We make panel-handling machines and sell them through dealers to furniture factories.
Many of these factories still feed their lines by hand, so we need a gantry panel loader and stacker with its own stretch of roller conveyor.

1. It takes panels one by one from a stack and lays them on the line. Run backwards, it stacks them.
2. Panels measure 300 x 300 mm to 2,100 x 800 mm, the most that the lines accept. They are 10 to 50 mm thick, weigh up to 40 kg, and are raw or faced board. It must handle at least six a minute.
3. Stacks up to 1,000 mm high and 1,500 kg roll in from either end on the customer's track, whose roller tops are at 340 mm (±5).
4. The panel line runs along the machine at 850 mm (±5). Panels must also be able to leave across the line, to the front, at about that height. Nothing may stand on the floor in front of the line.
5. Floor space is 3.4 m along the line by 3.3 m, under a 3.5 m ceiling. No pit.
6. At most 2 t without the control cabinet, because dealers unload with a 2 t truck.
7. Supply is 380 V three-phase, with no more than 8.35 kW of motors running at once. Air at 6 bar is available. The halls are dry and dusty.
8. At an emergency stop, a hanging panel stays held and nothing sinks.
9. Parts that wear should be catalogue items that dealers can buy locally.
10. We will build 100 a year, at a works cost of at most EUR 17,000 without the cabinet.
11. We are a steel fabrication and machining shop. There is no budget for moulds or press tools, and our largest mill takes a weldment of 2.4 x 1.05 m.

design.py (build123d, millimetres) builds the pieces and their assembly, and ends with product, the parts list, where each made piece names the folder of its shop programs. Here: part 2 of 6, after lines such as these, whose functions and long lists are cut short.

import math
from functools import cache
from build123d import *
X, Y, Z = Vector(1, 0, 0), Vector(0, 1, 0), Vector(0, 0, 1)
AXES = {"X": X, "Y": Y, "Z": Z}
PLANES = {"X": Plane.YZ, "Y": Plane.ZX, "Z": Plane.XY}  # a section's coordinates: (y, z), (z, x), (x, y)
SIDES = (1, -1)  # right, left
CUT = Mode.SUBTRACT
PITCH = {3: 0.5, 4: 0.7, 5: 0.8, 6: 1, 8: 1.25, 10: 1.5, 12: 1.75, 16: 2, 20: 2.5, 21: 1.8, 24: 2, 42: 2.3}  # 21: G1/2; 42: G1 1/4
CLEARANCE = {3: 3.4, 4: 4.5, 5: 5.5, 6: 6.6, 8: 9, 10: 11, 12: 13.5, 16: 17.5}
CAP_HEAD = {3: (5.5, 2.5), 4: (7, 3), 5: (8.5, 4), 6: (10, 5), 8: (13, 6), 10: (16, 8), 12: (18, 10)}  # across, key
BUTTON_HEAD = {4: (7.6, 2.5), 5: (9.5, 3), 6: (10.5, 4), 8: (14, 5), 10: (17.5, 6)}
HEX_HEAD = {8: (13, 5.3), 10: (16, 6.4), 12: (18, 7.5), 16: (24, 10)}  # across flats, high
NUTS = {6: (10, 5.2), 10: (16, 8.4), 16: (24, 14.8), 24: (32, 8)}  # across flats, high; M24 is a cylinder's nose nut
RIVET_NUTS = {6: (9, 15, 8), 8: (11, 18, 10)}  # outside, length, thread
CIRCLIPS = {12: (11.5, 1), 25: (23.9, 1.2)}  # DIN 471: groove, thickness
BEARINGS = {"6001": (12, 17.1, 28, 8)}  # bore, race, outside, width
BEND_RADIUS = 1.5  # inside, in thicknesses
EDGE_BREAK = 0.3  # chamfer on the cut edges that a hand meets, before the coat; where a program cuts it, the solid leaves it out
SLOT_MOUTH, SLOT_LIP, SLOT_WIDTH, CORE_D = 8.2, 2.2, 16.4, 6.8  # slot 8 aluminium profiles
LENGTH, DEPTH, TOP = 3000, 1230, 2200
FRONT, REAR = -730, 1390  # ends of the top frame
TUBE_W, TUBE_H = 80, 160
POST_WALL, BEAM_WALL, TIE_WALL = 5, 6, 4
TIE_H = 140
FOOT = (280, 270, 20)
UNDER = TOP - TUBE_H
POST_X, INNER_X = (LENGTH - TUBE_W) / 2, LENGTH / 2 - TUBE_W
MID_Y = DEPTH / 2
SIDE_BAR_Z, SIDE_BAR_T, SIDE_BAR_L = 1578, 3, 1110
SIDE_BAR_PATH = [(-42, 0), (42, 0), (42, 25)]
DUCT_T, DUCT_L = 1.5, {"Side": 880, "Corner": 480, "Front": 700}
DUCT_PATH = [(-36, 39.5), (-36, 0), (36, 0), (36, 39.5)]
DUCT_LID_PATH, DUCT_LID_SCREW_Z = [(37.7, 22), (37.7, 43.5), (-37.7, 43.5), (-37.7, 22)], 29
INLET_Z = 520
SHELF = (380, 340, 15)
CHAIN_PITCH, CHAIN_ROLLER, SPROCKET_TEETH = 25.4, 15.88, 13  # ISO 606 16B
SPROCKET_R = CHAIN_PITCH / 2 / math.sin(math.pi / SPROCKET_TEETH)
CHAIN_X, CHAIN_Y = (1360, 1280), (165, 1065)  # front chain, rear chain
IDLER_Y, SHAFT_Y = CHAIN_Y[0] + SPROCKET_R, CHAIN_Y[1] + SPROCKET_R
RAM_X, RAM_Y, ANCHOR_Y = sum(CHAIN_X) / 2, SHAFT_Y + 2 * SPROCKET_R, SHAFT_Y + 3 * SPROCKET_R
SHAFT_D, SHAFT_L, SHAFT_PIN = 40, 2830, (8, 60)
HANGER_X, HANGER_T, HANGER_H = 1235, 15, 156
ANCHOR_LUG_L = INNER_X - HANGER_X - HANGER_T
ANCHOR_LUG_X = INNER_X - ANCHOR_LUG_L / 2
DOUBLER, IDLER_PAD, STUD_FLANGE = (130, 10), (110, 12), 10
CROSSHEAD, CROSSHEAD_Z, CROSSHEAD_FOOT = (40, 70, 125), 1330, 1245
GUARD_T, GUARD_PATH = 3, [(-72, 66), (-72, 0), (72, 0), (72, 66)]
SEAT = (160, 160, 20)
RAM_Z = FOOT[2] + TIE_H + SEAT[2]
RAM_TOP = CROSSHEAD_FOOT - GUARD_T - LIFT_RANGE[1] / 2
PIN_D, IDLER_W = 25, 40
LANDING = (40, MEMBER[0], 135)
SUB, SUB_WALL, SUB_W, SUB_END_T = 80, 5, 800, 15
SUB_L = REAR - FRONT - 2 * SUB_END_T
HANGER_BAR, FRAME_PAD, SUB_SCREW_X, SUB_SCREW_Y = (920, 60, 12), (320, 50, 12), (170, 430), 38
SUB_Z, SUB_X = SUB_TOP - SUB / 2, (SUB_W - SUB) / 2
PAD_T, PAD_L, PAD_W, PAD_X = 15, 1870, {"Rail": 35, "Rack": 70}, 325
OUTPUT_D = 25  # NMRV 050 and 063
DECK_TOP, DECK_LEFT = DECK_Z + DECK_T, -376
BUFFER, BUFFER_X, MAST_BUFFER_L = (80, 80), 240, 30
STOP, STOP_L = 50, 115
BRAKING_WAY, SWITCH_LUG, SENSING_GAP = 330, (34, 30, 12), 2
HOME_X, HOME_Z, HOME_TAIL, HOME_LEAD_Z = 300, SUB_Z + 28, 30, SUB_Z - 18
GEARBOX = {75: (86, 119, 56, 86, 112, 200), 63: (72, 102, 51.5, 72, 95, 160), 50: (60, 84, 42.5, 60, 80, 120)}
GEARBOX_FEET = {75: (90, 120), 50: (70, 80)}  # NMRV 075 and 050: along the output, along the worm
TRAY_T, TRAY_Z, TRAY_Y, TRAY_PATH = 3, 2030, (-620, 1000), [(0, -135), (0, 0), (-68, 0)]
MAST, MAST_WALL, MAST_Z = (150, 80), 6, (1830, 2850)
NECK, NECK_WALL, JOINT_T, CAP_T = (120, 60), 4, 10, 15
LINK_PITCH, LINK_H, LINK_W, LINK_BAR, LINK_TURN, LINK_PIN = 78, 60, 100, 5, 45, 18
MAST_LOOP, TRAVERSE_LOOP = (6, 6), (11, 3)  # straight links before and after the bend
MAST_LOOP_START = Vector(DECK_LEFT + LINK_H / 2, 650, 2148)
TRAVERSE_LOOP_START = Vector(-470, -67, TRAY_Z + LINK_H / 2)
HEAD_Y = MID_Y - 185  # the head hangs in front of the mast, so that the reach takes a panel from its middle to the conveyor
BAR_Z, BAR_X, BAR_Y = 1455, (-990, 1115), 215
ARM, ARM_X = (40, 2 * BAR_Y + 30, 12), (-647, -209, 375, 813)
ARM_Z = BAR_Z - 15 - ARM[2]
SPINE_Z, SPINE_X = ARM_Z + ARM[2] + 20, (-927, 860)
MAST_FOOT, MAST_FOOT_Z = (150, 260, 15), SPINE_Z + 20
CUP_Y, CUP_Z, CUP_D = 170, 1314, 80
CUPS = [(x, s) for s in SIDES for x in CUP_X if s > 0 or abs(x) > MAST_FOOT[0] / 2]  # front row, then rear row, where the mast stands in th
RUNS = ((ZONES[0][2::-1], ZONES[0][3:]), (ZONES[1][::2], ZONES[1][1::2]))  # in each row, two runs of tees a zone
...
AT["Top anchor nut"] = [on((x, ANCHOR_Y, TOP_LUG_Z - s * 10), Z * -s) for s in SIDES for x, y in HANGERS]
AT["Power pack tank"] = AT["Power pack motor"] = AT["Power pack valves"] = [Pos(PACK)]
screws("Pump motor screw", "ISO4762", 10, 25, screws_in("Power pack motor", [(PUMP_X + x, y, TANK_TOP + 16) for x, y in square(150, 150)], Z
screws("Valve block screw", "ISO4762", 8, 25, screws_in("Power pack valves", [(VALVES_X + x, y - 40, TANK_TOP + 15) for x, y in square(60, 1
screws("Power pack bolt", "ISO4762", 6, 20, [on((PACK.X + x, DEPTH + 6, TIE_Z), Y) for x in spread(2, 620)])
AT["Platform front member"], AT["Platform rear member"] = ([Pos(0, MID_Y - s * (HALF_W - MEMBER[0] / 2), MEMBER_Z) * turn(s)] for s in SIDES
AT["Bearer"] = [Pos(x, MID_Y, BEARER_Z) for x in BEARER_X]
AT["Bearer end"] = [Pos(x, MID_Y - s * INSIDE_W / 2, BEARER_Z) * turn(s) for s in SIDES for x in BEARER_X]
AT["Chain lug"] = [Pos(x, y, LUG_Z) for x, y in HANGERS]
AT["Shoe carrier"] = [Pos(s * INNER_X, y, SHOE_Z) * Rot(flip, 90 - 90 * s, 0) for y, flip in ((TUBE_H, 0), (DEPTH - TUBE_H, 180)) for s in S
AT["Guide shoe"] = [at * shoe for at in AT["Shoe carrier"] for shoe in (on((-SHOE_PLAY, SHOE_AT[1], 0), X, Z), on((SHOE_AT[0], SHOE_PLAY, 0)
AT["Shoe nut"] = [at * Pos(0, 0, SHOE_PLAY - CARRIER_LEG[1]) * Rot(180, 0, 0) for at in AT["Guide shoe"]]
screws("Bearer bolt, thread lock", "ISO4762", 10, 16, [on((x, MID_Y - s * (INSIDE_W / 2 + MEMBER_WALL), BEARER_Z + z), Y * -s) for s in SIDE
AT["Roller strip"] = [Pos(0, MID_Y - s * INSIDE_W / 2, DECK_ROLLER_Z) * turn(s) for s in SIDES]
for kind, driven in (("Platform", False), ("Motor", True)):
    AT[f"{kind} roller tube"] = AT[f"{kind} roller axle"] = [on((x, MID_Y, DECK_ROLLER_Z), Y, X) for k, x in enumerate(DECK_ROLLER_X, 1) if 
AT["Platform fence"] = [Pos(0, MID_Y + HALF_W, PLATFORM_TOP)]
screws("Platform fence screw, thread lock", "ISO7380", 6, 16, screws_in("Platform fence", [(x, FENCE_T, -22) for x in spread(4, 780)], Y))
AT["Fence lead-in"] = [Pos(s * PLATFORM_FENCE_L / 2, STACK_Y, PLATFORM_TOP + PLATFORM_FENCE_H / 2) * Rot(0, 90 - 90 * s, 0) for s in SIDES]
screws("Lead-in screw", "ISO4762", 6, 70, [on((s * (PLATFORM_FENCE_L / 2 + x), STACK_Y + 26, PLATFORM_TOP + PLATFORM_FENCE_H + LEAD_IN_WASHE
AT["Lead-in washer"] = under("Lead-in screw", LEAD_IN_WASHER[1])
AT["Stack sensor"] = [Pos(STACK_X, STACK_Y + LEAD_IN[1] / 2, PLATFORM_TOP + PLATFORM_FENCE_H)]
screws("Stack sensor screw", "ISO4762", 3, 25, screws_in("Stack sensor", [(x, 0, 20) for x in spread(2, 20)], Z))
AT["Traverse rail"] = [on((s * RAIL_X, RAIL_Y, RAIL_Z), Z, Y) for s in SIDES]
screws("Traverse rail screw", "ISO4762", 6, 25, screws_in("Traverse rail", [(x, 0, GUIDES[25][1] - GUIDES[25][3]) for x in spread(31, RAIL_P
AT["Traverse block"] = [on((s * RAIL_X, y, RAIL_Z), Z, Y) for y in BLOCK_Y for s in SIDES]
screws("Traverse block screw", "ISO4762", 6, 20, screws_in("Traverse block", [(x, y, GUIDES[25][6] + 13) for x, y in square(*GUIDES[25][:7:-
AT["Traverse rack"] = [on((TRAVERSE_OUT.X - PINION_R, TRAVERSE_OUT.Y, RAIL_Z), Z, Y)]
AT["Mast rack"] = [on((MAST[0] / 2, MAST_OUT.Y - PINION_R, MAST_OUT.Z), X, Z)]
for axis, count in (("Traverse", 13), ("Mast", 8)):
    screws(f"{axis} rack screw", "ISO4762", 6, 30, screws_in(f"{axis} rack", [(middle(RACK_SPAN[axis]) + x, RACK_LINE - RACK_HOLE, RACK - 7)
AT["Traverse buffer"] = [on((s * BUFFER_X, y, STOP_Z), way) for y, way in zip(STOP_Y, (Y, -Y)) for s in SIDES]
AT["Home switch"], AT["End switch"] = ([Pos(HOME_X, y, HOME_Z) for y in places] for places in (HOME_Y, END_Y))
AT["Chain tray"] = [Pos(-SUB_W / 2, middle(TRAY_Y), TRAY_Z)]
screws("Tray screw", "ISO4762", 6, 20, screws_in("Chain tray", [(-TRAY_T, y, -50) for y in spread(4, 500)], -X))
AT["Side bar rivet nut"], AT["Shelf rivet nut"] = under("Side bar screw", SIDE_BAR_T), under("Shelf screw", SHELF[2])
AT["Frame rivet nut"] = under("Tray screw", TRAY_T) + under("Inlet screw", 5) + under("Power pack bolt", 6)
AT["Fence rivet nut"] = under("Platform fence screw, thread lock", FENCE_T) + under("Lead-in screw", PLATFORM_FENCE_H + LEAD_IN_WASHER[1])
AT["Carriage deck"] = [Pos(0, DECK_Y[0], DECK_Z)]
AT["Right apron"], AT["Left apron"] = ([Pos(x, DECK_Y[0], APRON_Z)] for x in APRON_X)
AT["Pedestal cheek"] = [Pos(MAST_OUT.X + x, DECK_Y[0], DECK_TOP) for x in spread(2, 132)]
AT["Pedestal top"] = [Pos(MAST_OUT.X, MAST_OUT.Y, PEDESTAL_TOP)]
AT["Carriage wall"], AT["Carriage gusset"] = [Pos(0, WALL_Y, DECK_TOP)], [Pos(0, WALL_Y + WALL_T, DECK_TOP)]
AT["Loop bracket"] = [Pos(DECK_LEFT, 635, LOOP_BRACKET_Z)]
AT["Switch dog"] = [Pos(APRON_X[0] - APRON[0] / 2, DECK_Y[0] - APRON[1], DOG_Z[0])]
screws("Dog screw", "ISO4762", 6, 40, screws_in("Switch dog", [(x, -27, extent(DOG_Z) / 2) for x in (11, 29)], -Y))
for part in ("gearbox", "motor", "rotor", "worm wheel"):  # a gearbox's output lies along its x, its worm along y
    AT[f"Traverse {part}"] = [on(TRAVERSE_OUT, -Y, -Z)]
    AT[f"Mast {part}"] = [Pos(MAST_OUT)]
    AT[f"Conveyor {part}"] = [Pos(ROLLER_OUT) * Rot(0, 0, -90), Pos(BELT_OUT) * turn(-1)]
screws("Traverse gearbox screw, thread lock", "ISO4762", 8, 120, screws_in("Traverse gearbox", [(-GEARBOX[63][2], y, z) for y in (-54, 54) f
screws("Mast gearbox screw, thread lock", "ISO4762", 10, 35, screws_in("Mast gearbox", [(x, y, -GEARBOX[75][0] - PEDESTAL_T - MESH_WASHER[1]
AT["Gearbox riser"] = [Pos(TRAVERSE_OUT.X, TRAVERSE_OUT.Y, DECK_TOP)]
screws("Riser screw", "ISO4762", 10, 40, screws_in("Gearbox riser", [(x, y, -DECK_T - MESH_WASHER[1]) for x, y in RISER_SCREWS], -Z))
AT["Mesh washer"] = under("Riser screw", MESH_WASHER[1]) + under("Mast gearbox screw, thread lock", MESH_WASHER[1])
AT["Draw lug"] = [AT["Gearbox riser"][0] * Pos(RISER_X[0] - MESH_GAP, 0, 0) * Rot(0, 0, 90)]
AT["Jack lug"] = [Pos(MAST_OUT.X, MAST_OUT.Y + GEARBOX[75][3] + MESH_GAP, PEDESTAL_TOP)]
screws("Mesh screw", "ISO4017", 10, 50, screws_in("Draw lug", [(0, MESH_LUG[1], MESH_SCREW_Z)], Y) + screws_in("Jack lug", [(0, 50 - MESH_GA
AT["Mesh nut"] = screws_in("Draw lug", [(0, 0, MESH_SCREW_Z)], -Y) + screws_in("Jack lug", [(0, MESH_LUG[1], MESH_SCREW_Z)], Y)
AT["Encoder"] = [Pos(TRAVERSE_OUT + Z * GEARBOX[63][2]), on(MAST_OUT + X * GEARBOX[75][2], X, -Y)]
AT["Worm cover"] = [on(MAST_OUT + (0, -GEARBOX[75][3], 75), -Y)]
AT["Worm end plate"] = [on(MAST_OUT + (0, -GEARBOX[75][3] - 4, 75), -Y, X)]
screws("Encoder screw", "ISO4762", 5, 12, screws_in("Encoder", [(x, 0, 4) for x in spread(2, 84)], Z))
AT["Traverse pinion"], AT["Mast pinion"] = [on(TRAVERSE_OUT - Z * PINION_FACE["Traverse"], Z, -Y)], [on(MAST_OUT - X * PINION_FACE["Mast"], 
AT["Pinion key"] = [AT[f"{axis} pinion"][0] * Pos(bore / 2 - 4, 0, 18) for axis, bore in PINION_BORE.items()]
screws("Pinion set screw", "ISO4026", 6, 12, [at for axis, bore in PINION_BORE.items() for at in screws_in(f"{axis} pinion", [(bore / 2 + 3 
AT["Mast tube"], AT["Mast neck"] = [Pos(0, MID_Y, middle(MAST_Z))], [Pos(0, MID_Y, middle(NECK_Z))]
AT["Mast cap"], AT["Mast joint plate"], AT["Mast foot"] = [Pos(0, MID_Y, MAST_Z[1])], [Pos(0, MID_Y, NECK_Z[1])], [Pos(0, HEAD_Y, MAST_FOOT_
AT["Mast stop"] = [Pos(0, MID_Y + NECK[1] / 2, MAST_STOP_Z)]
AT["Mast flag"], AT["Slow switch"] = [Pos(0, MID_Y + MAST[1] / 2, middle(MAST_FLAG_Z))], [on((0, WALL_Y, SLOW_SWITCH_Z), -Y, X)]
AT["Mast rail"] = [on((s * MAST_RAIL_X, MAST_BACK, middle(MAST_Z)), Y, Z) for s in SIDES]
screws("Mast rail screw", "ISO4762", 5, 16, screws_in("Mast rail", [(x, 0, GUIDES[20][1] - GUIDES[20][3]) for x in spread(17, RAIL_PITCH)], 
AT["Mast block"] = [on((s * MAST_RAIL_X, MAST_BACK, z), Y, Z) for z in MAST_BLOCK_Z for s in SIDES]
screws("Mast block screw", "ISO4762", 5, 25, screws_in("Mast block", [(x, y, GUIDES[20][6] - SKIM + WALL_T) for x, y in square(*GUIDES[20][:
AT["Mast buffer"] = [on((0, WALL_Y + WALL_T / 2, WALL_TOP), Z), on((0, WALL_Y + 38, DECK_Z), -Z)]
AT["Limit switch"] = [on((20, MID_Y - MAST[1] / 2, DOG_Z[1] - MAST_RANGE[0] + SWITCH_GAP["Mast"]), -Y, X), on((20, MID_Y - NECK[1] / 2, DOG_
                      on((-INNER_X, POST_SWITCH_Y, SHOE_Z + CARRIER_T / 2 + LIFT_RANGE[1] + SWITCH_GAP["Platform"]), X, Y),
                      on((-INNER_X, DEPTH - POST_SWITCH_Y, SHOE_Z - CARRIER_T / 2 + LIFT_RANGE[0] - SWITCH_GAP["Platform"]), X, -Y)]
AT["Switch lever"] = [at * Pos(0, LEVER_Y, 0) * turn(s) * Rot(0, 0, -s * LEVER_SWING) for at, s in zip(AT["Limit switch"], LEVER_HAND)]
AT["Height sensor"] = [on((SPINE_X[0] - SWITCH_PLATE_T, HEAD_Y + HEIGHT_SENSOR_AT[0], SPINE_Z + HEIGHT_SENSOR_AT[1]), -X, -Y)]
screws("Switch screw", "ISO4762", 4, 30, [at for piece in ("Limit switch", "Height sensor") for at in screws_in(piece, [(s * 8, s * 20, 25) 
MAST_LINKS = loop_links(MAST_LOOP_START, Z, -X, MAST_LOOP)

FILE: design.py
TRAVERSE_LINKS = loop_links(TRAVERSE_LOOP_START, Y, -Z, TRAVERSE_LOOP)
for axis, links in (("Mast", MAST_LINKS), ("Traverse", TRAVERSE_LINKS)):
    AT[f"{axis} cable chain link"] = links
    AT[f"{axis} cable chain pin"] = [link * on((LINK_PITCH, s * LINK_W / 2, 0), Y * s) for link in links[:-1] for s in SIDES]
    screws(f"{axis} cable chain screw", "ISO4762", 6, 14, link_screws(links[0], True) + link_screws(links[-1], axis == "Mast"))
    AT[f"{axis} cable clamp"] = [links[0], links[-1]]
AT["Tray nut"] = nuts_on("Traverse cable chain screw", LINK_BAR + TRAY_T)[:2]
AT["Loop spacer"] = [Pos(-MAST[0] / 2, MAST_LOOP_START.Y, AT["Mast cable chain screw"][-1].position.Z)]

# ---------------------------------------------------------------- suction head
AT["Head spine"] = [Pos(middle(SPINE_X), HEAD_Y, SPINE_Z)]
AT["Head arm"] = [Pos(x, HEAD_Y, ARM_Z) for x in ARM_X]
AT["Cup bar"] = [Pos(middle(BAR_X), HEAD_Y - s * BAR_Y, BAR_Z) for s in SIDES]
AT["Bar end cap"] = [at * on((s * extent(BAR_X) / 2, 0, 0), X * s, Y) for s in SIDES for at in AT["Cup bar"]]
screws("Spine screw", "ISO4762", 8, 25, screws_in("Mast foot", [(x, y, MAST_FOOT[2]) for x, y in square(110, 40)], Z))
screws("Arm screw", "ISO4762", 6, 20, screws_in("Head arm", [(0, y, 0) for y in spread(2, 40)], -Z))
screws("Bar screw", "ISO4762", 6, 20, screws_in("Head arm", [(0, s * BAR_Y, 0) for s in SIDES], -Z))
AT["Cup holder"] = AT["Sprung stem"] = AT["Stem rod"] = [Pos(x, HEAD_Y - s * CUP_Y, BAR_Z) * turn(s) for x, s in CUPS]
AT["Tube tee"], AT["Sensing tee"] = ([at * Rot(0, 0, s * SWIVEL.get(x, 0)) for at, (x, s) in zip(AT["Stem rod"], CUPS) if ((x, s) in SENSED) == sensed] for sensed in (False, True))
AT["Suction cup"] = [at * Pos(0, 0, CUP_Z - BAR_Z) for at in AT["Cup holder"]]
screws("Holder screw", "ISO4762", 6, 55, screws_in("Cup holder", [(HOLDER_SCREW_X, HOLDER_DEPTH - HOLDER_FACE, 0)], Y))
AT["Vacuum valve"] = AT["Vacuum valve coil"] = [Pos(x, HEAD_Y, MAST_FOOT_Z) for x in VALVE_X]
AT["Tube branch"] = [on((x + s * VALVE_L / 2, HEAD_Y, MAST_FOOT_Z + VALVE_PORT_Z), X * s, Y) for s, x in zip((-1, 1), VALVE_X)]
PLUGGED = [(run[-1], s) for s in SIDES for runs in RUNS for run in runs]
AT["Tee plug"] = [tee_port(cup, 1) * on((0, 0, 0), X) for cup in PLUGGED]
AT["Vacuum filter"], AT["Vacuum switch"] = [Pos(FILTER_X, HEAD_Y, MAST_FOOT_Z)], [Pos(x, HEAD_Y, MAST_FOOT_Z) for x in VACUUM_SWITCH_X]
screws("Valve screw", "ISO4762", 6, 12, [*screws_in("Vacuum valve", [(s * 36, s * 20, 4) for s in SIDES], Z), *(at for piece in ("Vacuum filter", "Vacuum switch") for at in screws_in(piece, [(0, -20, 4)], Z))])
AT["Switch plate"] = [Pos(SPINE_X[0], HEAD_Y, SPINE_Z)]
screws("Switch plate screw", "ISO4762", 8, 20, screws_in("Switch plate", [(-SWITCH_PLATE_T, y, 0) for y in spread(2, 40)], -X))
AT["Junction box"] = AT["Junction box lid"] = [on((BOX_X, MID_Y - NECK[1] / 2, BOX_Z), -Y, X)]
AT["Cable bush"].append(AT["Junction box"][0] * Pos(*BOX_INLET, BOX_WALL))
AT["Head board"] = [AT["Junction box"][0] * Pos(0, 0, BOARD_BOSS)]
screws("Box screw", "ISO4762", 4, 8, screws_in("Junction box", [(x, 0, BOX_WALL) for x in (-25, 35)], Z))
screws("Board screw", "ISO4762", 3, 8, screws_in("Head board", [(x, y, BOARD[2]) for x, y in square(*BOARD_HOLES)], Z))
screws("Lid screw", "ISO4762", 4, 25, screws_in("Junction box", [(x, y, BOX[2] + BOX_LID - 5) for x, y in square(BOX[0] - 18, BOX[1] - 18)], Z))
AT["Spine nut"] = slot_nuts("Spine screw", MAST_FOOT[2], X)
AT["Head slot nut"] = [at for screw, grip in (("Arm screw", ARM[2]), ("Bar screw", ARM[2]), ("Holder screw", HOLDER_DEPTH), ("Valve screw", 4)) for at in slot_nuts(screw, grip, X)]

# ---------------------------------------------------------------- conveyor
REAR_INSIDE, FRONT_INSIDE = CONVEYOR_Y[1] - 20, CONVEYOR_Y[0] + 20
AT["Conveyor leg"] = [Pos(x, y, middle(LEG_Z)) for y in LEG_Y for x in LEG_X]
AT["Leg foot"] = [Pos(x, y, 0) for y in LEG_Y for x in LEG_X]
AT["Leg tongue"] = [at * Pos(0, LEG_WALL - LEG[1] / 2, LEG_FOOT[2]) for at in AT["Leg foot"]]
AT["Leg tie"] = [Pos(x, middle(LEG_Y), LEG_TIE_Z) for x in LEG_X]
AT["Leg nut plate"] = [at * Pos(0, LEG_TONGUE[1], LEG_HOLE_Z[0] - LEG_FOOT[2]) for at in AT["Leg tongue"]]
screws("Leg foot bolt", "ISO7380", 10, 25, screws_in("Leg foot", [(x, -LEG[1] / 2, LEG_HOLE_Z[0]) for x in spread(2, LEG_BOLT_X)], -Y))
screws("Leg bolt", "ISO4762", 8, 14, screws_in("Leg foot", [(x, LEG_WALL - LEG[1] / 2, z) for x in spread(2, LEG_BOLT_X) for z in SLOT_Z[2:]], Y))
AT["Conveyor beam"] = [Pos(middle(CONVEYOR_X), y, CONVEYOR_TOP - 80) for y in CONVEYOR_Y]
AT["Beam end cap"] = [at * on((extent(CONVEYOR_X) / 2, 0, 0), X, Y) for at in AT["Conveyor beam"]]
AT["Stub beam"] = [on((ROLLER_X[-1], REAR_INSIDE, SLOT_Z[0]), -Y, X), on((-1080, CONVEYOR_Y[0] - 20, SLOT_Z[1]), -Y, X), on((GAP_X[3], REAR_INSIDE, SLOT_Z[0]), -Y, X)]
# One under each stub; a second beside the short roller's stub keeps its belt from turning it
AT["Corner bracket"] = [at * Pos(0, -20, 0) for at in (*AT["Stub beam"], AT["Stub beam"][0] * Rot(0, 0, -90))]
CORNERS = len(AT["Corner bracket"])
screws("Corner screw", "ISO4762", 8, 16, screws_in("Corner bracket", [(0, -20, CORNER_T)], Z) + screws_in("Corner bracket", [(0, -CORNER_T, 20)], -Y))
AT["Panel sensor"] = [at * on((0, 20, STUB_L - 30), Y, Z) for at in AT["Stub beam"][1:]]  # one under the belts' noses
screws("Panel sensor screw", "ISO4762", 6, 12, screws_in("Panel sensor", [(-24, 0, 4)], Z))
ROLLER_ENDS = [(ROLLER_Y[0], ROLLER_Y[1] - SHORT_BY * (x == ROLLER_X[-1])) for x in ROLLER_X]
STAND_OFF = ROLLER_PLAY + BRACKET_PATH[1][0]
AT["Roller stand"] = [Pos(x, ends[k] - s * STAND_OFF, CONVEYOR_TOP) * turn(s) for k, s in enumerate(SIDES) for x, ends in zip(ROLLER_X, ROLLER_ENDS)]
AT["Roller bracket"] = [at * Pos(0, 0, STAND_L) for at in AT["Roller stand"]]
screws("Stand screw", "ISO4762", 6, 140, screws_in("Roller bracket", [(0, 0, BRACKET_T)], Z))
screws("Axle screw", "ISO7380", 6, 16, screws_in("Roller bracket", [(0, BRACKET_PATH[1][0] - BRACKET_T, ROLLER_Z - CONVEYOR_TOP - STAND_L)], -Y))
AT["Roller bearing cup"] = [on((x, ROLLER_Y[0], ROLLER_Z), Y, X) for x in ROLLER_X]
AT["Roller grooved cup"] = [on((x, ends[1], ROLLER_Z), -Y, X) for x, ends in zip(ROLLER_X, ROLLER_ENDS)]
AT["Roller axle"], AT["Short roller axle"] = AT["Roller bearing cup"][:-1], AT["Roller bearing cup"][-1:]
AT["Roller tube"], AT["Grooved roller tube"], AT["Short roller tube"] = AT["Roller axle"][:-1], AT["Roller axle"][-1:], AT["Short roller axle"]
LINKED = [k for k in range(1, len(ROLLER_X) - 1) if k != FED]  # each of these rollers has a belt to the next
AT["Round belt"] = [on((ROLLER_X[k - 1], ROLLER_Y[1] - GROOVES[n % 2], ROLLER_Z), Y, X) for n, k in enumerate(LINKED)]
AT["Short roller belt"] = [on((ROLLER_X[-2], ROLLER_ENDS[-1][1] - GROOVES[0], ROLLER_Z), Y, X)]
AT["Round belt pulley"] = [on(ROLLER_OUT + Y * DRIVE_REACH, -Y, Z)]
DRIVEN_ROLLERS = [Vector(x - ROLLER_OUT.X, 0, ROLLER_Z - DRIVE_Z) for x in ROLLER_X[FED - 1:FED + 1]]
AT["Roller drive belt"] = [on((ROLLER_OUT.X, ROLLER_Y[1] - groove, DRIVE_Z), Y, way) for groove, way in zip(GROOVES[::-1], DRIVEN_ROLLERS)]
AT["Motor shelf"] = [Pos(out.X, REAR_INSIDE, MOTOR_SHELF_Z) for out in (ROLLER_OUT, BELT_OUT)]
screws("Conveyor gearbox screw, thread lock", "ISO4762", 8, 16, screws_in("Conveyor gearbox", [(x, y, -GEARBOX[50][0] - PLATE_T) for x, y in square(*GEARBOX_FEET[50])], -Z))
AT["Belt shaft"] = [on((middle(BELT_SHAFT_X), BELT_Y, BELT_Z), X, Z)]
AT["Belt shaft bracket"] = [Pos(x, REAR_INSIDE, BELT_Z) for x in BELT_BEARING_X]
AT["Belt bearing housing"] = AT["Belt bearing insert"] = [on((x, BELT_Y, BELT_Z), X, Z) for x in BELT_BEARING_X]
screws("Belt bearing bolt", "ISO4762", 10, 30, screws_in("Belt bearing housing", [(x, 0, 13) for x in spread(2, 99)], Z))
AT["Belt bearing nut"] = nuts_on("Belt bearing bolt", 13 + PLATE_T)
screws("Bracket screw", "ISO4762", 8, 16, [*screws_in("Motor shelf", [(x, -PLATE_T, z - MOTOR_SHELF_Z) for x in spread(2, 110) for z in SLOT_Z[:2]], -Y),
                                         *screws_in("Belt shaft bracket", [(-42, -PLATE_T, z - BELT_Z) for z in SLOT_Z[:2]], -Y)])
AT["Belt arm"] = AT["Transfer belt"] = AT["Belt slide strip"] = [Pos(x, BELT_Y, BELT_Z) * Rot(BELT_TILT, 0, 0) for x in BELT_X]
AT["Belt pulley"] = [*(on((x, BELT_Y, BELT_Z), -X, -Z) for x in (*BELT_X, BELT_DRIVE_X)), on(BELT_OUT + X * DRIVE_REACH, -X, -Y)]
AT["Belt drive belt"] = [Pos(BELT_DRIVE_X, BELT_Y, BELT_Z)]
AT["Arm bush"] = [on((x + BELT_ARM_X, BELT_Y, BELT_Z), X) for x in BELT_X]
AT["Shaft collar"] = [on((x + BELT_ARM_X + BUSH_END + 0.5, BELT_Y, BELT_Z), X, -Z) for x in BELT_X]
screws("Pulley set screw", "ISO4026", 8, 10, [at for piece, z in (("Belt pulley", HUB_END - 8), ("Round belt pulley", 15)) for at in screws_in(piece, [(OUTPUT_D / 2 + 10, 0, z)], X)])
screws("Collar set screw", "ISO4026", 6, 8, [*screws_in("Shaft collar", [(OUTPUT_D / 2 + 8, 0, 7)], X), *screws_in("Belt bearing insert", [(OUTPUT_D / 2 + 8, 0, 31)], X)])
AT["Nose pulley"] = AT["Nose pin"] = [at * on((0, *end), X, Z) for at in AT["Belt arm"] for end in (NOSE, HEEL)]
AT["Nose bearing outer"] = AT["Nose bearing inner"] = [at * Pos(0, 0, -4) for at in AT["Nose pulley"]]
AT["Nose circlip"] = [at * Pos(0, 0, -5.2) for at in AT["Nose pulley"]]
screws("Nose screw", "ISO7380", 6, 16, screws_in("Belt arm", [(BELT_ARM_X + BELT_ARM_T, *end) for end in (NOSE, HEEL)], X))
screws("Strip screw", "ISO7380", 6, 20, screws_in("Belt arm", [(BELT_ARM_X + BELT_ARM_T, y, ARM_TOP - 14) for y in (-200, -950)], X))
AT["Cylinder rail"] = [Pos(middle(JACK_RAIL_X), FRONT_INSIDE, JACK_Z)]
screws("Cylinder rail screw", "ISO4762", 8, 16, [on((x, FRONT_INSIDE + JACK_RAIL_T, SLOT_Z[0]), Y) for x in ROLLER_X[1:21:4] + [990]])
AT["Air cylinder"] = AT["Air cylinder rod"] = [Pos(x + JACK_X, JACK_Y, JACK_Z) for x in BELT_X]
AT["Air cylinder nut"] = [at * Pos(0, 0, JACK_RAIL_T) for at in AT["Air cylinder"]]
AT["Rod pin"] = [on((x + JACK_X - JACK_EYE / 2, JACK_Y, JACK_PIN_Z), -X) for x in BELT_X]
AT["Air valve"] = [Pos(850, JACK_Y - 10, JACK_Z + JACK_RAIL_T)]
screws("Air valve screw", "ISO4762", 4, 35, screws_in("Air valve", [(x, 0, 28) for x in spread(2, 36)], Z))
AT["Air regulator"] = [Pos(1050, JACK_Y - 10, JACK_Z + JACK_RAIL_T)]
screws("Air regulator screw", "ISO4762", 4, 10, screws_in("Air regulator", [(s * 28, s * 13, 4) for s in SIDES], Z))
AT["Rail cover"] = [Pos(x, FRONT_INSIDE, JACK_Z + JACK_RAIL_T) for x in COVER_X]
screws("Cover screw", "ISO7380", 6, 10, screws_in("Rail cover", [(x, 25, COVER_T) for x in spread(2, COVER_L - 100)], Z))
AT["Earth lug"] = [on((-INNER_X, DEPTH - 45, INLET_Z), X, Y), Pos(1020, FRONT_INSIDE + 114, JACK_Z + JACK_RAIL_T), on((-302, 770, DECK_TOP), Z, -Y)]
screws("Earth screw", "ISO4762", 5, 8, screws_in("Earth lug", [(0, 0, 1)], Z))
AT["Conveyor terminal box"] = [Pos(1265, FRONT_INSIDE, SLOT_Z[0])]
screws("Terminal box screw", "ISO4762", 8, 14, screws_in("Conveyor terminal box", [(x, 3, 0) for x in spread(2, 240)], Y))
AT["Left fence"], AT["Right fence"] = ([Pos(middle(FENCE_X[k:k + 2]), FENCE_Y, FENCE_TOP)] for k in (0, 1))
AT["End stop"] = [Pos(END_STOP_X, middle(END_STOP_Y), FENCE_TOP)]
AT["Fence bracket"], AT["Fence holder"] = ([*(Pos(GAP_X[k], y, FENCE_TOP) for k in (3, 12, 23)), *(Pos(x, beam, FENCE_TOP) * Rot(0, 0, 90) for beam in CONVEYOR_Y)]
                                           for x, y in ((CONVEYOR_X[0], CONVEYOR_Y[1] + 20), (END_STOP_X, FENCE_Y)))
screws("Fence screw", "ISO4762", 6, 20, screws_in("Fence holder", [(x, 0, FENCE_HOLDER_T) for x in spread(2, 30)], Z))
screws("Fence holder screw", "ISO4762", 8, 16, screws_in("Fence bracket", [(x, 55, FENCE_HOLDER_T) for x in spread(2, 30)], Z))
FENCE_BOLTS = screws_in("Fence bracket", [(0, FENCE_BRACKET_T, z - FENCE_TOP) for z in SLOT_Z[:2]], Y)
screws("Fence bracket screw", "ISO4762", 8, 16, FENCE_BOLTS[:6])
screws("End stop screw", "ISO4762", 8, 25, FENCE_BOLTS[6:])
AT["Beam slot nut"] = [at for screw, grip in (("Leg bolt", LEG_WALL), ("Bracket screw", PLATE_T), ("Cylinder rail screw", JACK_RAIL_T), ("Terminal box screw", 3), ("Fence bracket screw", FENCE_BRACKET_T)) for at in slot_nuts(screw, grip, X)]
AT["Stand slot nut"] = slot_nuts("Stand screw", STAND_L + BRACKET_T, X)[:-1]
AT["Beam slot nut"] += [on(at.position + Y * CORNER_T, -Y, X) for at in AT["Corner screw"][:CORNERS]]
AT["Corner slot nut"] = [on(at.position, Plane(at).z_dir, Y) for at in under("Corner screw", CORNER_T)[CORNERS:]]
AT["Stub slot nut"] = slot_nuts("Stand screw", STAND_L + BRACKET_T, Y)[-1:] + slot_nuts("Panel sensor screw", 4, Y)

# ================================================================ features
LOW, HIGH = (Align.CENTER, Align.CENTER, Align.MIN), (Align.CENTER, Align.CENTER, Align.MAX)


def both(size):
    return -size / 2, size / 2


def block(x, y, z, mode=Mode.ADD):
    """A block between three pairs of faces."""
    with Locations((middle(x), middle(y), middle(z))):
        Box(abs(extent(x)), abs(extent(y)), abs(extent(z)), mode=mode)


def prism(axis, sketch, span, mode=Mode.ADD):
    extrude(PLANES[axis].offset(span[0]) * sketch, amount=abs(extent(span)), dir=AXES[axis] * math.copysign(1, extent(span)), mode=mode)


def rod(axis, d, span, centres=((0, 0),), mode=Mode.ADD):
    with BuildSketch() as face:
        with Locations(*centres):
            Circle(d / 2)
    prism(axis, face.sketch, span, mode)


def hexagon(axis, flats, span, centre=(0, 0), mode=Mode.ADD):
    with BuildSketch() as face:
        with Locations(centre):
            RegularPolygon(flats / 2, 6, major_radius=False)
    prism(axis, face.sketch, span, mode)


def pad(axis, u, v, span, radius, mode=Mode.ADD):
    """A block with round corners, seen along the axis."""
    with BuildSketch() as face:
        with Locations((middle(u), middle(v))):
            RectangleRounded(extent(u), extent(v), radius)
    prism(axis, face.sketch, span, mode)


def shaped(axis, points, span, radius=0, mode=Mode.ADD):
    with BuildSketch() as face:
        Polygon(*points, align=None)
        if radius:
            fillet(face.vertices(), radius)
    prism(axis, face.sketch, span, mode)


def deburr(axis, form=chamfer):
    """Breaks the edges of the faces that look along the axis. It is done by hand, on pieces that are too long for the tumbler."""
    form([edge for face in faces().filter_by(GeomType.PLANE) if abs(face.normal_at().dot(AXES[axis])) > 0.5 for edge in face.edges()], EDGE_BREAK)


def slotted(axis, centre, length, width, angle, span, mode=Mode.ADD):
    with BuildSketch() as face:
        with Locations(centre):
            SlotOverall(length, width, rotation=angle)
    prism(axis, face.sketch, span, mode)


def revolved(points, place=Location(), mode=Mode.ADD):
    """A round body from (diameter, z) points, about the z of the place."""
    with BuildSketch(Plane.XZ) as half:
        Polygon(*[(d / 2, z) for d, z in points], align=None)
    revolve(place * half.sketch, Axis(place), mode=mode)


def sector(d, span, start, arc, centre=(0, 0), mode=Mode.ADD):
    """A slice of an upright cylinder."""
    with Locations(Pos(*centre, span[0]) * Rot(0, 0, start)):
        Cylinder(d / 2, extent(span), arc, align=None, mode=mode)


def ring(count, radius, start=0):
    return [(radius * math.cos(a), radius * math.sin(a)) for a in (math.radians(start + 360 * k / count) for k in range(count))]


def finned(axis, root, tip, count, span, centre=(0, 0)):
    """A motor's ribbed barrel."""
    with BuildSketch() as face:
        with Locations(centre):
            Circle(root / 2)
            with PolarLocations((root + tip) / 4 - 1, count):
                Rectangle((tip - root) / 2 + 2, 3.5)
    prism(axis, face.sketch, span)


def hollow_section(axis, size, wall, span):
    """Welded hollow section, with corners of two walls."""
    pad(axis, both(size[0]), both(size[1]), span, 2 * wall)
    pad(axis, both(size[0] - 2 * wall), both(size[1] - 2 * wall), span, wall, CUT)


def box_tube(axis, size, wall, span):
    """Sawn square."""
    hollow_section(axis, size, wall, span)
    deburr(axis)


def mitred_tube(size, wall, length):
    """Along x, mitred at both ends, with its short side toward +y."""
    hollow_section("X", size, wall, both(length))
    for s in SIDES:
        split(bisect_by=Plane((s * (length - size[0]) / 2, 0, 0), z_dir=(-s, -1, 0)))
    deburr("X", fillet)


def fold(axis, path, thickness, span):
    """Folded sheet: the path runs along one face, and the metal lies on its left."""
    points = [Vector(*p) for p in path]
    ways = [(b - a).normalized() for a, b in zip(points, points[1:])]
    lefts = [Z.cross(way) * thickness for way in ways]
    other = [points[0] + lefts[0], *(p + a + b for p, a, b in zip(points[1:], lefts, lefts[1:])), points[-1] + lefts[-1]]
    with BuildSketch() as face:
        Polygon(*points, *other[::-1], align=None)
        for k in range(1, len(points) - 1):
            inner, outer = (other[k], points[k])[::1 if ways[k - 1].cross(ways[k]).Z > 0 else -1]
            fillet(face.vertices().sort_by_distance(inner)[0], BEND_RADIUS * thickness)
            fillet(face.vertices().sort_by_distance(outer)[0], (BEND_RADIUS + 1) * thickness)
    prism(axis, face.sketch, span)


def slot_profile(cells, cell):
    """Outline, core holes and hollows of a slotted aluminium profile of so many square cells."""
    depth = 9 if cell == 30 else 12
    half = [(SLOT_MOUTH / 2, 0), (SLOT_MOUTH / 2, SLOT_LIP), (SLOT_WIDTH / 2, SLOT_LIP), (SLOT_WIDTH / 2, depth - 4.3), (3.9, depth)]
    slot = [(-a, d) for a, d in half] + half[::-1]
    outline = []
    for k in range(4):
        along, across = cells[k % 2], cells[1 - k % 2] * cell / 2
        side = [(-along * cell / 2 + 1, -across), *((c + a, d - across) for c in spread(along, cell) for a, d in slot), (along * cell / 2 - 1, -across)]
        outline += [tuple(round(v, 2) for v in tuple(Vector(*p).rotate(Axis.Z, 90 * k))[:2]) for p in side]
    cores = [(u, v) for u in spread(cells[0], cell) for v in spread(cells[1], cell)]
    hollow = [(-8, -17), (8, -17), (8, -9), (13, -4), (13, 4), (8, 9), (8, 17), (-8, 17), (-8, 9), (-13, 4), (-13, -4), (-8, -9)]
    hollows = [[(c + a, b) for a, b in hollow] for c in spread(cells[0] - 1, cell)] + [[(b, c + a) for a, b in hollow] for c in spread(cells[1] - 1, cell)]
    return outline, cores, hollows


def extrusion(axis, cells, cell, span):
    outline, cores, hollows = slot_profile(cells, cell)
    shaped(axis, outline, span)
    rod(axis, CORE_D, span, cores, CUT)
    for hollow in hollows:
        shaped(axis, hollow, span, mode=CUT)


def screw_places(piece, screw):
    return [AT[piece][0].inverse() * at for at in AT[screw]]


def clearance(piece, *names, sink=0):
    """Clearance holes for these screws, with a counterbore of that depth."""
    for screw in names:
        standard, size, length = SCREWS[screw]
        with Locations(*screw_places(piece, screw)):
            Cylinder(CLEARANCE[size] / 2, length, align=HIGH, mode=CUT)
            if sink:
                Cylinder((CAP_HEAD[size][0] + 1) / 2, sink, align=LOW, mode=CUT)


def tapped(piece, *names, beyond=8):
    """Threads for these screws, which run on so far beyond their tips."""
    for screw in names:
        standard, size, length = SCREWS[screw]
        sunk = 4 if standard == "ISO4026" else 0
        with Locations(*(at * Pos(0, 0, sunk) for at in screw_places(piece, screw))):
            Cylinder(size / 2, sunk + length + beyond, align=HIGH, mode=CUT)


def openings(piece, name, d, span):
    """Holes of that diameter on the axes of these copies."""
    with Locations(*(at * Pos(0, 0, middle(span)) for at in screw_places(piece, name))):
        Cylinder(d / 2, extent(span), mode=CUT)


def rivet_holes(piece, nut, size):
    outside, length, thread = RIVET_NUTS[size]
    openings(piece, nut, outside, (-length, 0))


def blind_thread(place, size, depth):
    """A thread of that depth into -z of the place, with its core hole and the drill's point below."""
    core, floor = size - PITCH[size], depth + 2 * PITCH[size]
    revolved([(0, 0), (size, 0), (size, -depth), (core, -depth), (core, -floor), (0, -floor - 0.3 * core)], place, CUT)


def blind_tapped(piece, screw, first=0, count=None):
    standard, size, length = SCREWS[screw]
    for place in screw_places(piece, screw)[first:][:count]:
        blind_thread(place, size, length + 2 * PITCH[size])


def lathe_outline(name):
    """Outside and bore of a turned piece, with the chamfers at its ends."""
    outside, bore = TURNED[name]
    ends = lambda line, e: [(line[0][0] + 2 * e, line[0][1]), (line[0][0], line[0][1] + EDGE), *line[1:-1], (line[-1][0], line[-1][1] - EDGE), (line[-1][0] + 2 * e, line[-1][1])]
    return ends(outside, -EDGE), ends(bore, EDGE) if bore else []


def turned(name):
    outside, bore = lathe_outline(name)
    revolved(outside + (bore[::-1] or [(0, outside[-1][1]), (0, outside[0][1])]))
    for z, width, bottom, is_round in GROOVED.get(name, []):
        floor = bottom + width * is_round
        revolved([(floor, z - width / 2), (bottom + 40, z - width / 2), (bottom + 40, z + width / 2), (floor, z + width / 2)], mode=CUT)
        if is_round:
            with Locations((0, 0, z)):
                Torus(floor / 2, width / 2, mode=CUT)


def belt_line(first, second, r1, r2):
    """The area inside a belt round two wheels."""
    a, b = Vector(*first), Vector(*second)
    way = (b - a).normalized()
    lean = (r1 - r2) / (b - a).length
    out = [way * lean + Z.cross(way) * s * math.sqrt(1 - lean ** 2) for s in SIDES]
    with BuildSketch() as face:
        with BuildLine():
            Line(a + out[0] * r1, b + out[0] * r2)
            ThreePointArc(b + out[0] * r2, b + way * r2, b + out[1] * r2)
            Line(b + out[1] * r2, a + out[1] * r1)
            ThreePointArc(a + out[1] * r1, a - way * r1, a + out[0] * r1)
        make_face()
    return face.sketch


# ================================================================ standard parts
@cache
def make_screw(standard, size, length):
    lead = min(0.12 * size, 0.6)
    shank = [(0, -length), (size - 2 * lead, -length), (size, lead - length), (size, 0)]
    with BuildPart() as screw:
        if standard == "ISO4762":
            head, key = CAP_HEAD[size]
            revolved(shank + [(head, 0), (head, 0.9 * size), (0.9 * head, size), (0, size)])
            hexagon("Z", key, (0.45 * size, size), mode=CUT)
        elif standard == "ISO7380":
            head, key = BUTTON_HEAD[size]
            revolved(shank + [(head, 0), (head, 0.08 * size), (0.85 * head, 0.3 * size), (0.5 * head, 0.55 * size), (0, 0.55 * size)])
            hexagon("Z", key, (0.22 * size, 0.55 * size), mode=CUT)
        elif standard == "ISO4017":
            revolved(shank + [(0, 0)])
            hexagon("Z", HEX_HEAD[size][0], (0, HEX_HEAD[size][1]))
        else:
            revolved(shank + [(0, 0)])
            hexagon("Z", size / 2, (-0.4 * length, 0), mode=CUT)
    return screw.part


def make_nut(size):
    flats, height = NUTS[size]
    with BuildPart() as nut:
        hexagon("Z", flats, (0, height))
        rod("Z", size, (0, height), mode=CUT)
    return nut.part


def make_rivet_nut(size):
    """Flush with the wall of a tube; the bulge that forms behind the wall is left off."""
    outside, length, thread = RIVET_NUTS[size]
    with BuildPart() as nut:
        revolved([(size, -length), (outside, -length), (outside, 0), (size + 1, 0), (size + 1, thread - length), (size, thread - length)])
    return nut.part


def make_slot_nut(size, depth):
    """z = 0 is the profile's face."""
    with BuildPart() as nut:
        shaped("X", [(7.9, -SLOT_LIP), (7.9, 4.4 - depth), (4.3, 0.8 - depth), (-4.3, 0.8 - depth), (-7.9, 4.4 - depth), (-7.9, -SLOT_LIP)], both(18))
        rod("Z", size, (-depth, 0), mode=CUT)
    return nut.part


def make_bearing_ring(name, outer):
    """A sealed ball bearing as two rings."""
    bore, race, outside, width = BEARINGS[name]
    with BuildPart() as bearing:
        if outer:
            revolved([(race + 0.1, 0), (outside, 0), (outside, width), (race + 0.1, width)])
        else:
            revolved([(bore, 0), (race, 0), (race, width), (bore, width)])
    return bearing.part

def make_spring_pin(d, length):
    """As it sits in its hole."""
    with BuildPart() as pin:
        rod("Z", d, (0, length))
        chamfer(pin.edges().filter_by(GeomType.CIRCLE), 0.4)
        rod("Z", d - 3, (0, length), mode=CUT)
        block((0, d), both(0.6), (0, length), CUT)
    return pin.part


def make_key(width, height, length):
    with BuildPart() as key:
        slotted("X", (0, 0), length, width, 90, (0, height))
    return key.part


def make_buffer(d, length, stud, stud_length):
    with BuildPart() as buffer:
        revolved([(0, -stud_length), (stud, -stud_length), (stud, 0), (d, 0), (d, length - 4), (d - 8, length), (0, length)])
    return buffer.part


def make_washer(bore, outside, thick):
    with BuildPart() as washer:
        rod("Z", outside, (0, thick))
        rod("Z", bore, (0, thick), mode=CUT)
    return washer.part


def make_end_cap(cells, cell):
    with BuildPart() as cap:
        pad("Z", both(cells[0] * cell), both(cells[1] * cell), (0, 4), 2)
        rod("Z", CORE_D + 0.08, (-10, 0), slot_profile(cells, cell)[1])
    return cap.part


# ================================================================ frame
def make_foot_plate():
    with BuildPart() as plate:
        pad("Z", both(FOOT[0]), both(FOOT[1]), both(FOOT[2]), 8)
        rod("Z", 22, both(FOOT[2]), [(-95, -90)], CUT)  # for an M16 floor anchor
        tapped("Foot plate", "Levelling bolt")
    return plate.part


def make_post():
    with BuildPart() as post:
        box_tube("Z", (TUBE_W, TUBE_H), POST_WALL, both(UNDER - FOOT[2]))
        rivet_holes("Post", "Side bar rivet nut", 8)
    return post.part


def make_switch_post():
    with BuildPart() as post:
        box_tube("Z", (TUBE_W, TUBE_H), POST_WALL, both(UNDER - FOOT[2]))
        rivet_holes("Switch post", "Side bar rivet nut", 8)
        tapped("Switch post", "Switch screw")
        for (x, z), s in zip(POST_HOLES, (-1, 1)):  # the switch's lead runs down inside
            rod("Y", 14, (0, s * TUBE_H / 2), [(z - POST_Z, x)], CUT)
    return post.part


def make_inlet_post():
    with BuildPart() as post:
        box_tube("Z", (TUBE_W, TUBE_H), POST_WALL, both(UNDER - FOOT[2]))
        rivet_holes("Inlet post", "Side bar rivet nut", 8)
        rivet_holes("Inlet post", "Frame rivet nut", 6)
        tapped("Inlet post", "Earth screw", "Switch screw")
    return post.part


def make_end_tie():
    with BuildPart() as tie:
        box_tube("Y", (TIE_H, TUBE_W), TIE_WALL, both(DEPTH - 2 * TUBE_H))
    return tie.part


def make_front_tie():
    with BuildPart() as tie:
        box_tube("X", (TUBE_W, TIE_H), TIE_WALL, both(2 * INNER_X))
    return tie.part


def make_rear_tie():
    with BuildPart() as tie:
        box_tube("X", (TUBE_W, TIE_H), TIE_WALL, both(2 * INNER_X))
        rivet_holes("Rear tie", "Frame rivet nut", 6)
    return tie.part


def make_front_top_beam():
    with BuildPart() as beam:
        mitred_tube((TUBE_W, TUBE_H), BEAM_WALL, LENGTH)
        tapped("Front top beam", "Duct screw", "Sub-frame screw")
    return beam.part


def make_rear_top_beam():
    with BuildPart() as beam:
        mitred_tube((TUBE_W, TUBE_H), BEAM_WALL, LENGTH)
        rivet_holes("Rear top beam", "Shelf rivet nut", 8)
        tapped("Rear top beam", "Sub-frame screw")
    return beam.part


def make_right_top_beam():
    with BuildPart() as beam:
        mitred_tube((TUBE_W, TUBE_H), BEAM_WALL, REAR - FRONT)
        tapped("Right top beam", "Shaft bearing bolt")
    return beam.part


def make_left_top_beam():
    with BuildPart() as beam:
        mitred_tube((TUBE_W, TUBE_H), BEAM_WALL, REAR - FRONT)
        tapped("Left top beam", "Shaft bearing bolt", "Duct screw")
        rivet_holes("Left top beam", "Shelf rivet nut", 8)
    return beam.part


def make_right_rail_beam():
    with BuildPart() as beam:
        box_tube("X", (SUB, SUB), SUB_WALL, both(SUB_L))
    return beam.part


def make_left_rail_beam():
    with BuildPart() as beam:
        box_tube("X", (SUB, SUB), SUB_WALL, both(SUB_L))
        rivet_holes("Left rail beam", "Frame rivet nut", 6)
    return beam.part


def make_rail_beam_end_plate():
    """Shuts both rail beams, and leaves room behind it for the junction box of the raised mast."""
    with BuildPart() as plate:
        block(both(SUB_W), both(SUB_END_T), both(SUB))
        deburr("X")
    return plate.part


def make_bearing_doubler():
    """Welded inside a side beam before the corner is shut; gives the outer bearing's bolts their thread."""
    with BuildPart() as plate:
        pad("Z", both(DOUBLER[0]), both(DOUBLER[0]), (0, DOUBLER[1]), 4)
        tapped("Bearing doubler", "Shaft bearing bolt")
    return plate.part


def make_idler_pad():
    with BuildPart() as plate:
        pad("Z", both(IDLER_PAD[0]), both(IDLER_PAD[0]), (0, IDLER_PAD[1]), 8)
        tapped("Idler pad", "Idler stud screw")
    return plate.part


def make_rack_pad():
    with BuildPart() as strip:
        block(both(PAD_W["Rack"]), both(PAD_L), (0, PAD_T))
        tapped("Rack pad", "Traverse rail screw", "Traverse rack screw")
    return strip.part


def make_rail_pad():
    with BuildPart() as strip:
        block(both(PAD_W["Rail"]), both(PAD_L), (0, PAD_T))
        tapped("Rail pad", "Traverse rail screw")
    return strip.part


def make_hanger_bar():
    """Lies across an end of the sub-frame, which is milled on its own and then screwed under the top frame."""
    with BuildPart() as bar:
        block(both(HANGER_BAR[0]), (0, HANGER_BAR[1]), (0, HANGER_BAR[2]))
        deburr("X")
        clearance("Hanger bar", "Sub-frame screw")
    return bar.part


def make_frame_pad():
    with BuildPart() as strip:
        block(both(FRAME_PAD[0]), both(FRAME_PAD[1]), (0, FRAME_PAD[2]))
        deburr("X")
        tapped("Frame pad", "Sub-frame screw")
    return strip.part


def make_stop_block():
    """Carries a buffer of the traverse."""
    with BuildPart() as stop:
        block((-STOP_L, 0), (0, STOP), both(STOP))
        rod("Y", 12, (0, STOP), [(0, BUFFER_X - SUB_X + SUB / 2)], CUT)
    return stop.part


def make_landing_block():
    """A corner of the lowered platform stands on it while a stack is changed."""
    with BuildPart() as landing:
        block(both(LANDING[0]), both(LANDING[1]), (-LANDING[2], 0))
    return landing.part


def make_switch_lug():
    """Holds a proximity switch under the deck's way."""
    with BuildPart() as lug:
        block((-SWITCH_LUG[0], 0), both(SWITCH_LUG[1]), (-SWITCH_LUG[2], 0))
        rod("Z", 12, (-SWITCH_LUG[2], 0), [(HOME_X - SUB_X + SUB / 2, 0)], CUT)  # M12 x 1
    return lug.part


def make_shaft_hanger():
    """Carries a bearing of the cross shaft under the top frame."""
    with BuildPart() as plate:
        block(both(HANGER_T), (-72, REAR - TUBE_W - SHAFT_Y), both(HANGER_H))
        slotted("X", (0, 50), 146, 46, 90, both(HANGER_T), CUT)
        tapped("Shaft hanger", "Shaft bearing bolt")
    return plate.part


def make_anchor_lug():
    """Takes the dead ends of two chains; welded to the rear beam, the side beam and the shaft hanger."""
    with BuildPart() as lug:
        block(both(ANCHOR_LUG_L), (-28, REAR - TUBE_W - ANCHOR_Y), both(20))
        chamfer(lug.edges().filter_by(Axis.Z).group_by(Axis.Y)[-1], 8)  # room for the upright welds
        rod("Z", CLEARANCE[16], both(20), [(x - ANCHOR_LUG_X, 0) for x in CHAIN_X], CUT)
    return lug.part


def make_cylinder_seat():
    """Spreads the cylinder's pull over the rear tie."""
    with BuildPart() as seat:
        pad("Z", both(SEAT[0]), both(SEAT[1]), (-SEAT[2], 0), 8)
        tapped("Cylinder seat", "Cylinder bolt")
    return seat.part


def make_right_side_bar():
    with BuildPart() as bar:
        fold("Y", SIDE_BAR_PATH, SIDE_BAR_T, both(SIDE_BAR_L))
        clearance("Right side bar", "Side bar screw")
        tapped("Right side bar", "Beam sensor screw")
    return bar.part


def make_left_side_bar():
    with BuildPart() as bar:
        fold("Y", SIDE_BAR_PATH, SIDE_BAR_T, both(SIDE_BAR_L))
        clearance("Left side bar", "Side bar screw", "Height flag screw")
        tapped("Left side bar", "Beam sensor screw")
    return bar.part


def make_beam_sensor():
    with BuildPart() as sensor:
        pad("Z", both(24), (-20, 42), (0, 20), 3)
        rod("Z", 14, (20, 23), [(0, -7)])
        clearance("Beam sensor", "Beam sensor screw")
    return sensor.part


def make_height_flag():
    with BuildPart() as flag:
        pad("X", both(44), (-168, 12), (0, 3), 5)
        rod("X", 9, (0, 3), [(-8, z) for z in (-70, -105, -140)], CUT)
        clearance("Height flag", "Height flag screw")
    return flag.part


def make_blower_shelf():
    with BuildPart() as shelf:
        pad("Z", both(SHELF[0]), both(SHELF[1]), (0, SHELF[2]), 10)
        clearance("Blower shelf", "Shelf screw")
        tapped("Blower shelf", "Blower screw")
    return shelf.part


def make_blower():
    """Side-channel blower; its motor points to -y."""
    with BuildPart() as blower:
        Torus(135, 43, rotation=(90, 0, 0))
        rod("Y", 364, both(16))
        rod("Y", 250, both(60))
        with BuildSketch() as ribs:
            with PolarLocations(140, 28):
                Rectangle(62, 4)
        prism("Y", ribs.sketch, (-47, 0))
        rod("Y", 20, both(30), ring(6, 182, 30))
        finned("Y", 146, 168, 24, (-205, -30))
        revolved([(0, 205), (172, 205), (172, 272), (140, 292), (116, 292), (116, 286), (0, 286)], on((0, 0, 0), -Y))
        rod("Y", 16, (-286, -280), ring(10, 42) + ring(4, 18), CUT)
        pad("Z", both(96), (-195, -85), (70, 132), 10)
        with Locations((0, -20, 194)):
            Torus(16, 5, rotation=(0, 90, 0))
        rod("Z", 18, (150, 180), [(0, -20)])
        rod("Y", 76, (SILENCER[1], -10), [(SILENCER[2], s * SILENCER[0]) for s in SIDES])
        rod("Y", 42, (SILENCER[1], SILENCER[1] + 22), [(SILENCER[2], s * SILENCER[0]) for s in SIDES], CUT)  # G1 1/4 ports
        block(both(150), (-215, -105), (BLOWER_FOOT, BLOWER_FOOT + 30))
        pad("Z", both(280), (-220, -100), (BLOWER_FOOT, BLOWER_FOOT + 6), 8)
        clearance("Blower", "Blower screw")
    return blower.part


def make_relief_valve():
    with BuildPart() as valve:
        revolved([(0, -18), (42, -18), (42, 14), (56, 18), (56, 70), (44, 76), (44, 95), (0, 95)])
        hexagon("Z", 55, (0, 14))
        rod("X", 34, (-70, 0), [(0, 46)])
    return valve.part


def duct_trough(name):
    with BuildPart() as duct:
        fold("X", DUCT_PATH, DUCT_T, both(DUCT_L[name]))
        clearance(f"{name} duct", "Duct screw")
        tapped(f"{name} duct", "Duct lid screw")
    return duct.part


def duct_lid(name):
    with BuildPart() as lid:
        fold("X", DUCT_LID_PATH, DUCT_T, both(DUCT_L[name]))
        clearance(f"{name} duct lid", "Duct lid screw")
    return lid.part


def make_side_duct():
    return duct_trough("Side")


def make_side_duct_lid():
    return duct_lid("Side")


def make_corner_duct():
    return duct_trough("Corner")


def make_corner_duct_lid():
    return duct_lid("Corner")


def make_front_duct():
    return duct_trough("Front")


def make_front_duct_lid():
    return duct_lid("Front")


def make_cable_clip():
    with BuildPart() as clip:
        pad("Z", both(24), both(24), (0, 2), 3)
        rod("X", 19, both(8), [(0, 10)])
        rod("X", 14, both(8), [(0, 10)], CUT)
    return clip.part


def make_cable_saddle():
    """Straps the cables to the back of the inlet post."""
    with BuildPart() as saddle:
        block(both(60), both(20), (0, 3))
        pad("Y", (2, 42), both(78), both(12), 6)
        pad("Y", (4, 40), both(74), both(12), 4, CUT)
    return saddle.part


def make_cable_bush():
    with BuildPart() as bush:
        revolved([(10.5, -7), (14.3, -7), (14.3, 0), (20, 0), (19, 2.5), (10.5, 2.5)])
    return bush.part


def make_inlet_socket():
    """Three heavy-duty connectors for the cables from the cabinet."""
    with BuildPart() as socket:
        pad("Z", both(300), both(TUBE_W), (0, 5), 6)
        pad("Z", both(240), both(76), (5, 60), 8)
        for x in spread(3, 76):
            pad("Z", (x - 22, x + 22), both(64), (60, 76), 5)
            pad("Z", (x - 17, x + 17), both(54), (62, 76), 3, CUT)
        clearance("Inlet socket", "Inlet screw")
    return socket.part

# ================================================================ chain lift
def make_cross_shaft():
    """Ground bar h7, which keeps both ends of the platform level."""
    with BuildPart() as shaft:
        rod("X", SHAFT_D, both(SHAFT_L))
        rod("Z", SHAFT_PIN[0], both(SHAFT_D), [(at.position.X, 0) for at in AT["Sprocket pin"]], CUT)
    return shaft.part


def insert_outline(bore, race, length, play=0):
    """The inner ring of an insert bearing, with its balls as a ridge."""
    ridge = race + 10 + 2 * play
    return [(bore, 0), (race + 2 * play, 0), (race + 2 * play, 8 - play), (ridge, 8 - play), (ridge, 20 + play), (race + 2 * play, 20 + play), (race + 2 * play, length), (bore, length)]


def make_shaft_bearing_housing():
    with BuildPart() as housing:
        pad("Z", both(130), both(130), (0, 15), 14)
        revolved([(0, 15), (104, 15), (94, 36), (0, 36)])
        revolved(insert_outline(0, 56, 51, 0.04), mode=CUT)
        clearance("Shaft bearing housing", "Shaft bearing bolt")
    return housing.part


def make_shaft_bearing_insert():
    with BuildPart() as insert:
        revolved(insert_outline(SHAFT_D, 56, 51))
        block(both(70), both(70), (0, 2), CUT)
        tapped("Shaft bearing insert", "Shaft bearing set screw", beyond=1)
    return insert.part


def sprocket_teeth():
    with BuildSketch() as face:
        Circle(SPROCKET_R + 6)
        with PolarLocations(SPROCKET_R, SPROCKET_TEETH):
            Circle(CHAIN_ROLLER / 2 + 0.1, mode=CUT)
            Polygon((-3, -7), (8, -14), (8, 14), (-3, 7), align=None, mode=CUT)
    prism("Z", face.sketch, both(16))


def make_sprocket():
    with BuildPart() as sprocket:
        sprocket_teeth()
        rod("Z", 68, (8, 24))
        rod("Z", SHAFT_D, (-8, 24), mode=CUT)
        rod("X", SHAFT_PIN[0], both(68), [(0, 16)], CUT)
    return sprocket.part


def make_idler_sprocket():
    with BuildPart() as sprocket:
        sprocket_teeth()
        rod("Z", 60, both(22))
        revolved(insert_outline(0, 34, 28, 0.04), Pos(0, 0, -14), CUT)
    return sprocket.part


def make_idler_bearing():
    """Bearing of an idler sprocket."""
    with BuildPart() as inner:
        revolved(insert_outline(PIN_D, 34, 28), Pos(0, 0, -14))
        rod("Z", 34, both(IDLER_W))
        rod("Z", PIN_D, both(IDLER_W), mode=CUT)
    return inner.part


def make_circlip(shaft):
    groove, thickness = CIRCLIPS[shaft]
    with BuildPart() as clip:
        rod("Z", 1.2 * shaft + 1.5, (0, thickness))
        rod("Z", groove, (0, thickness), mode=CUT)
        block((0, shaft), both(0.16 * shaft), (0, thickness), CUT)
    return clip.part


def make_idler_stud():
    """Carries the idler over a front chain."""
    with BuildPart() as stud:
        turned("Idler stud")
        clearance("Idler stud", "Idler stud screw")
    return stud.part


def make_crosshead():
    """Turns the rod's stroke into twice as much chain."""
    foot = CROSSHEAD_FOOT - CROSSHEAD_Z
    with BuildPart() as head:
        block(both(CROSSHEAD[0]), both(CROSSHEAD[1]), (foot, foot + CROSSHEAD[2]))
        rod("X", PIN_D, both(CROSSHEAD[0]), mode=CUT)
        blind_thread(on((0, 0, foot), -Z), 20, 36)
    return head.part


def make_crosshead_pin():
    with BuildPart() as pin:
        turned("Crosshead pin")
    return pin.part


def make_crosshead_guard():
    with BuildPart() as guard:
        fold("X", GUARD_PATH, GUARD_T, both(120))
        rod("Z", 21, (0, GUARD_T), mode=CUT)
    return guard.part


RAM_GLAND = RAM_TOP - RAM_Z - 30
RAM_PORTS = (70, RAM_GLAND - 12)
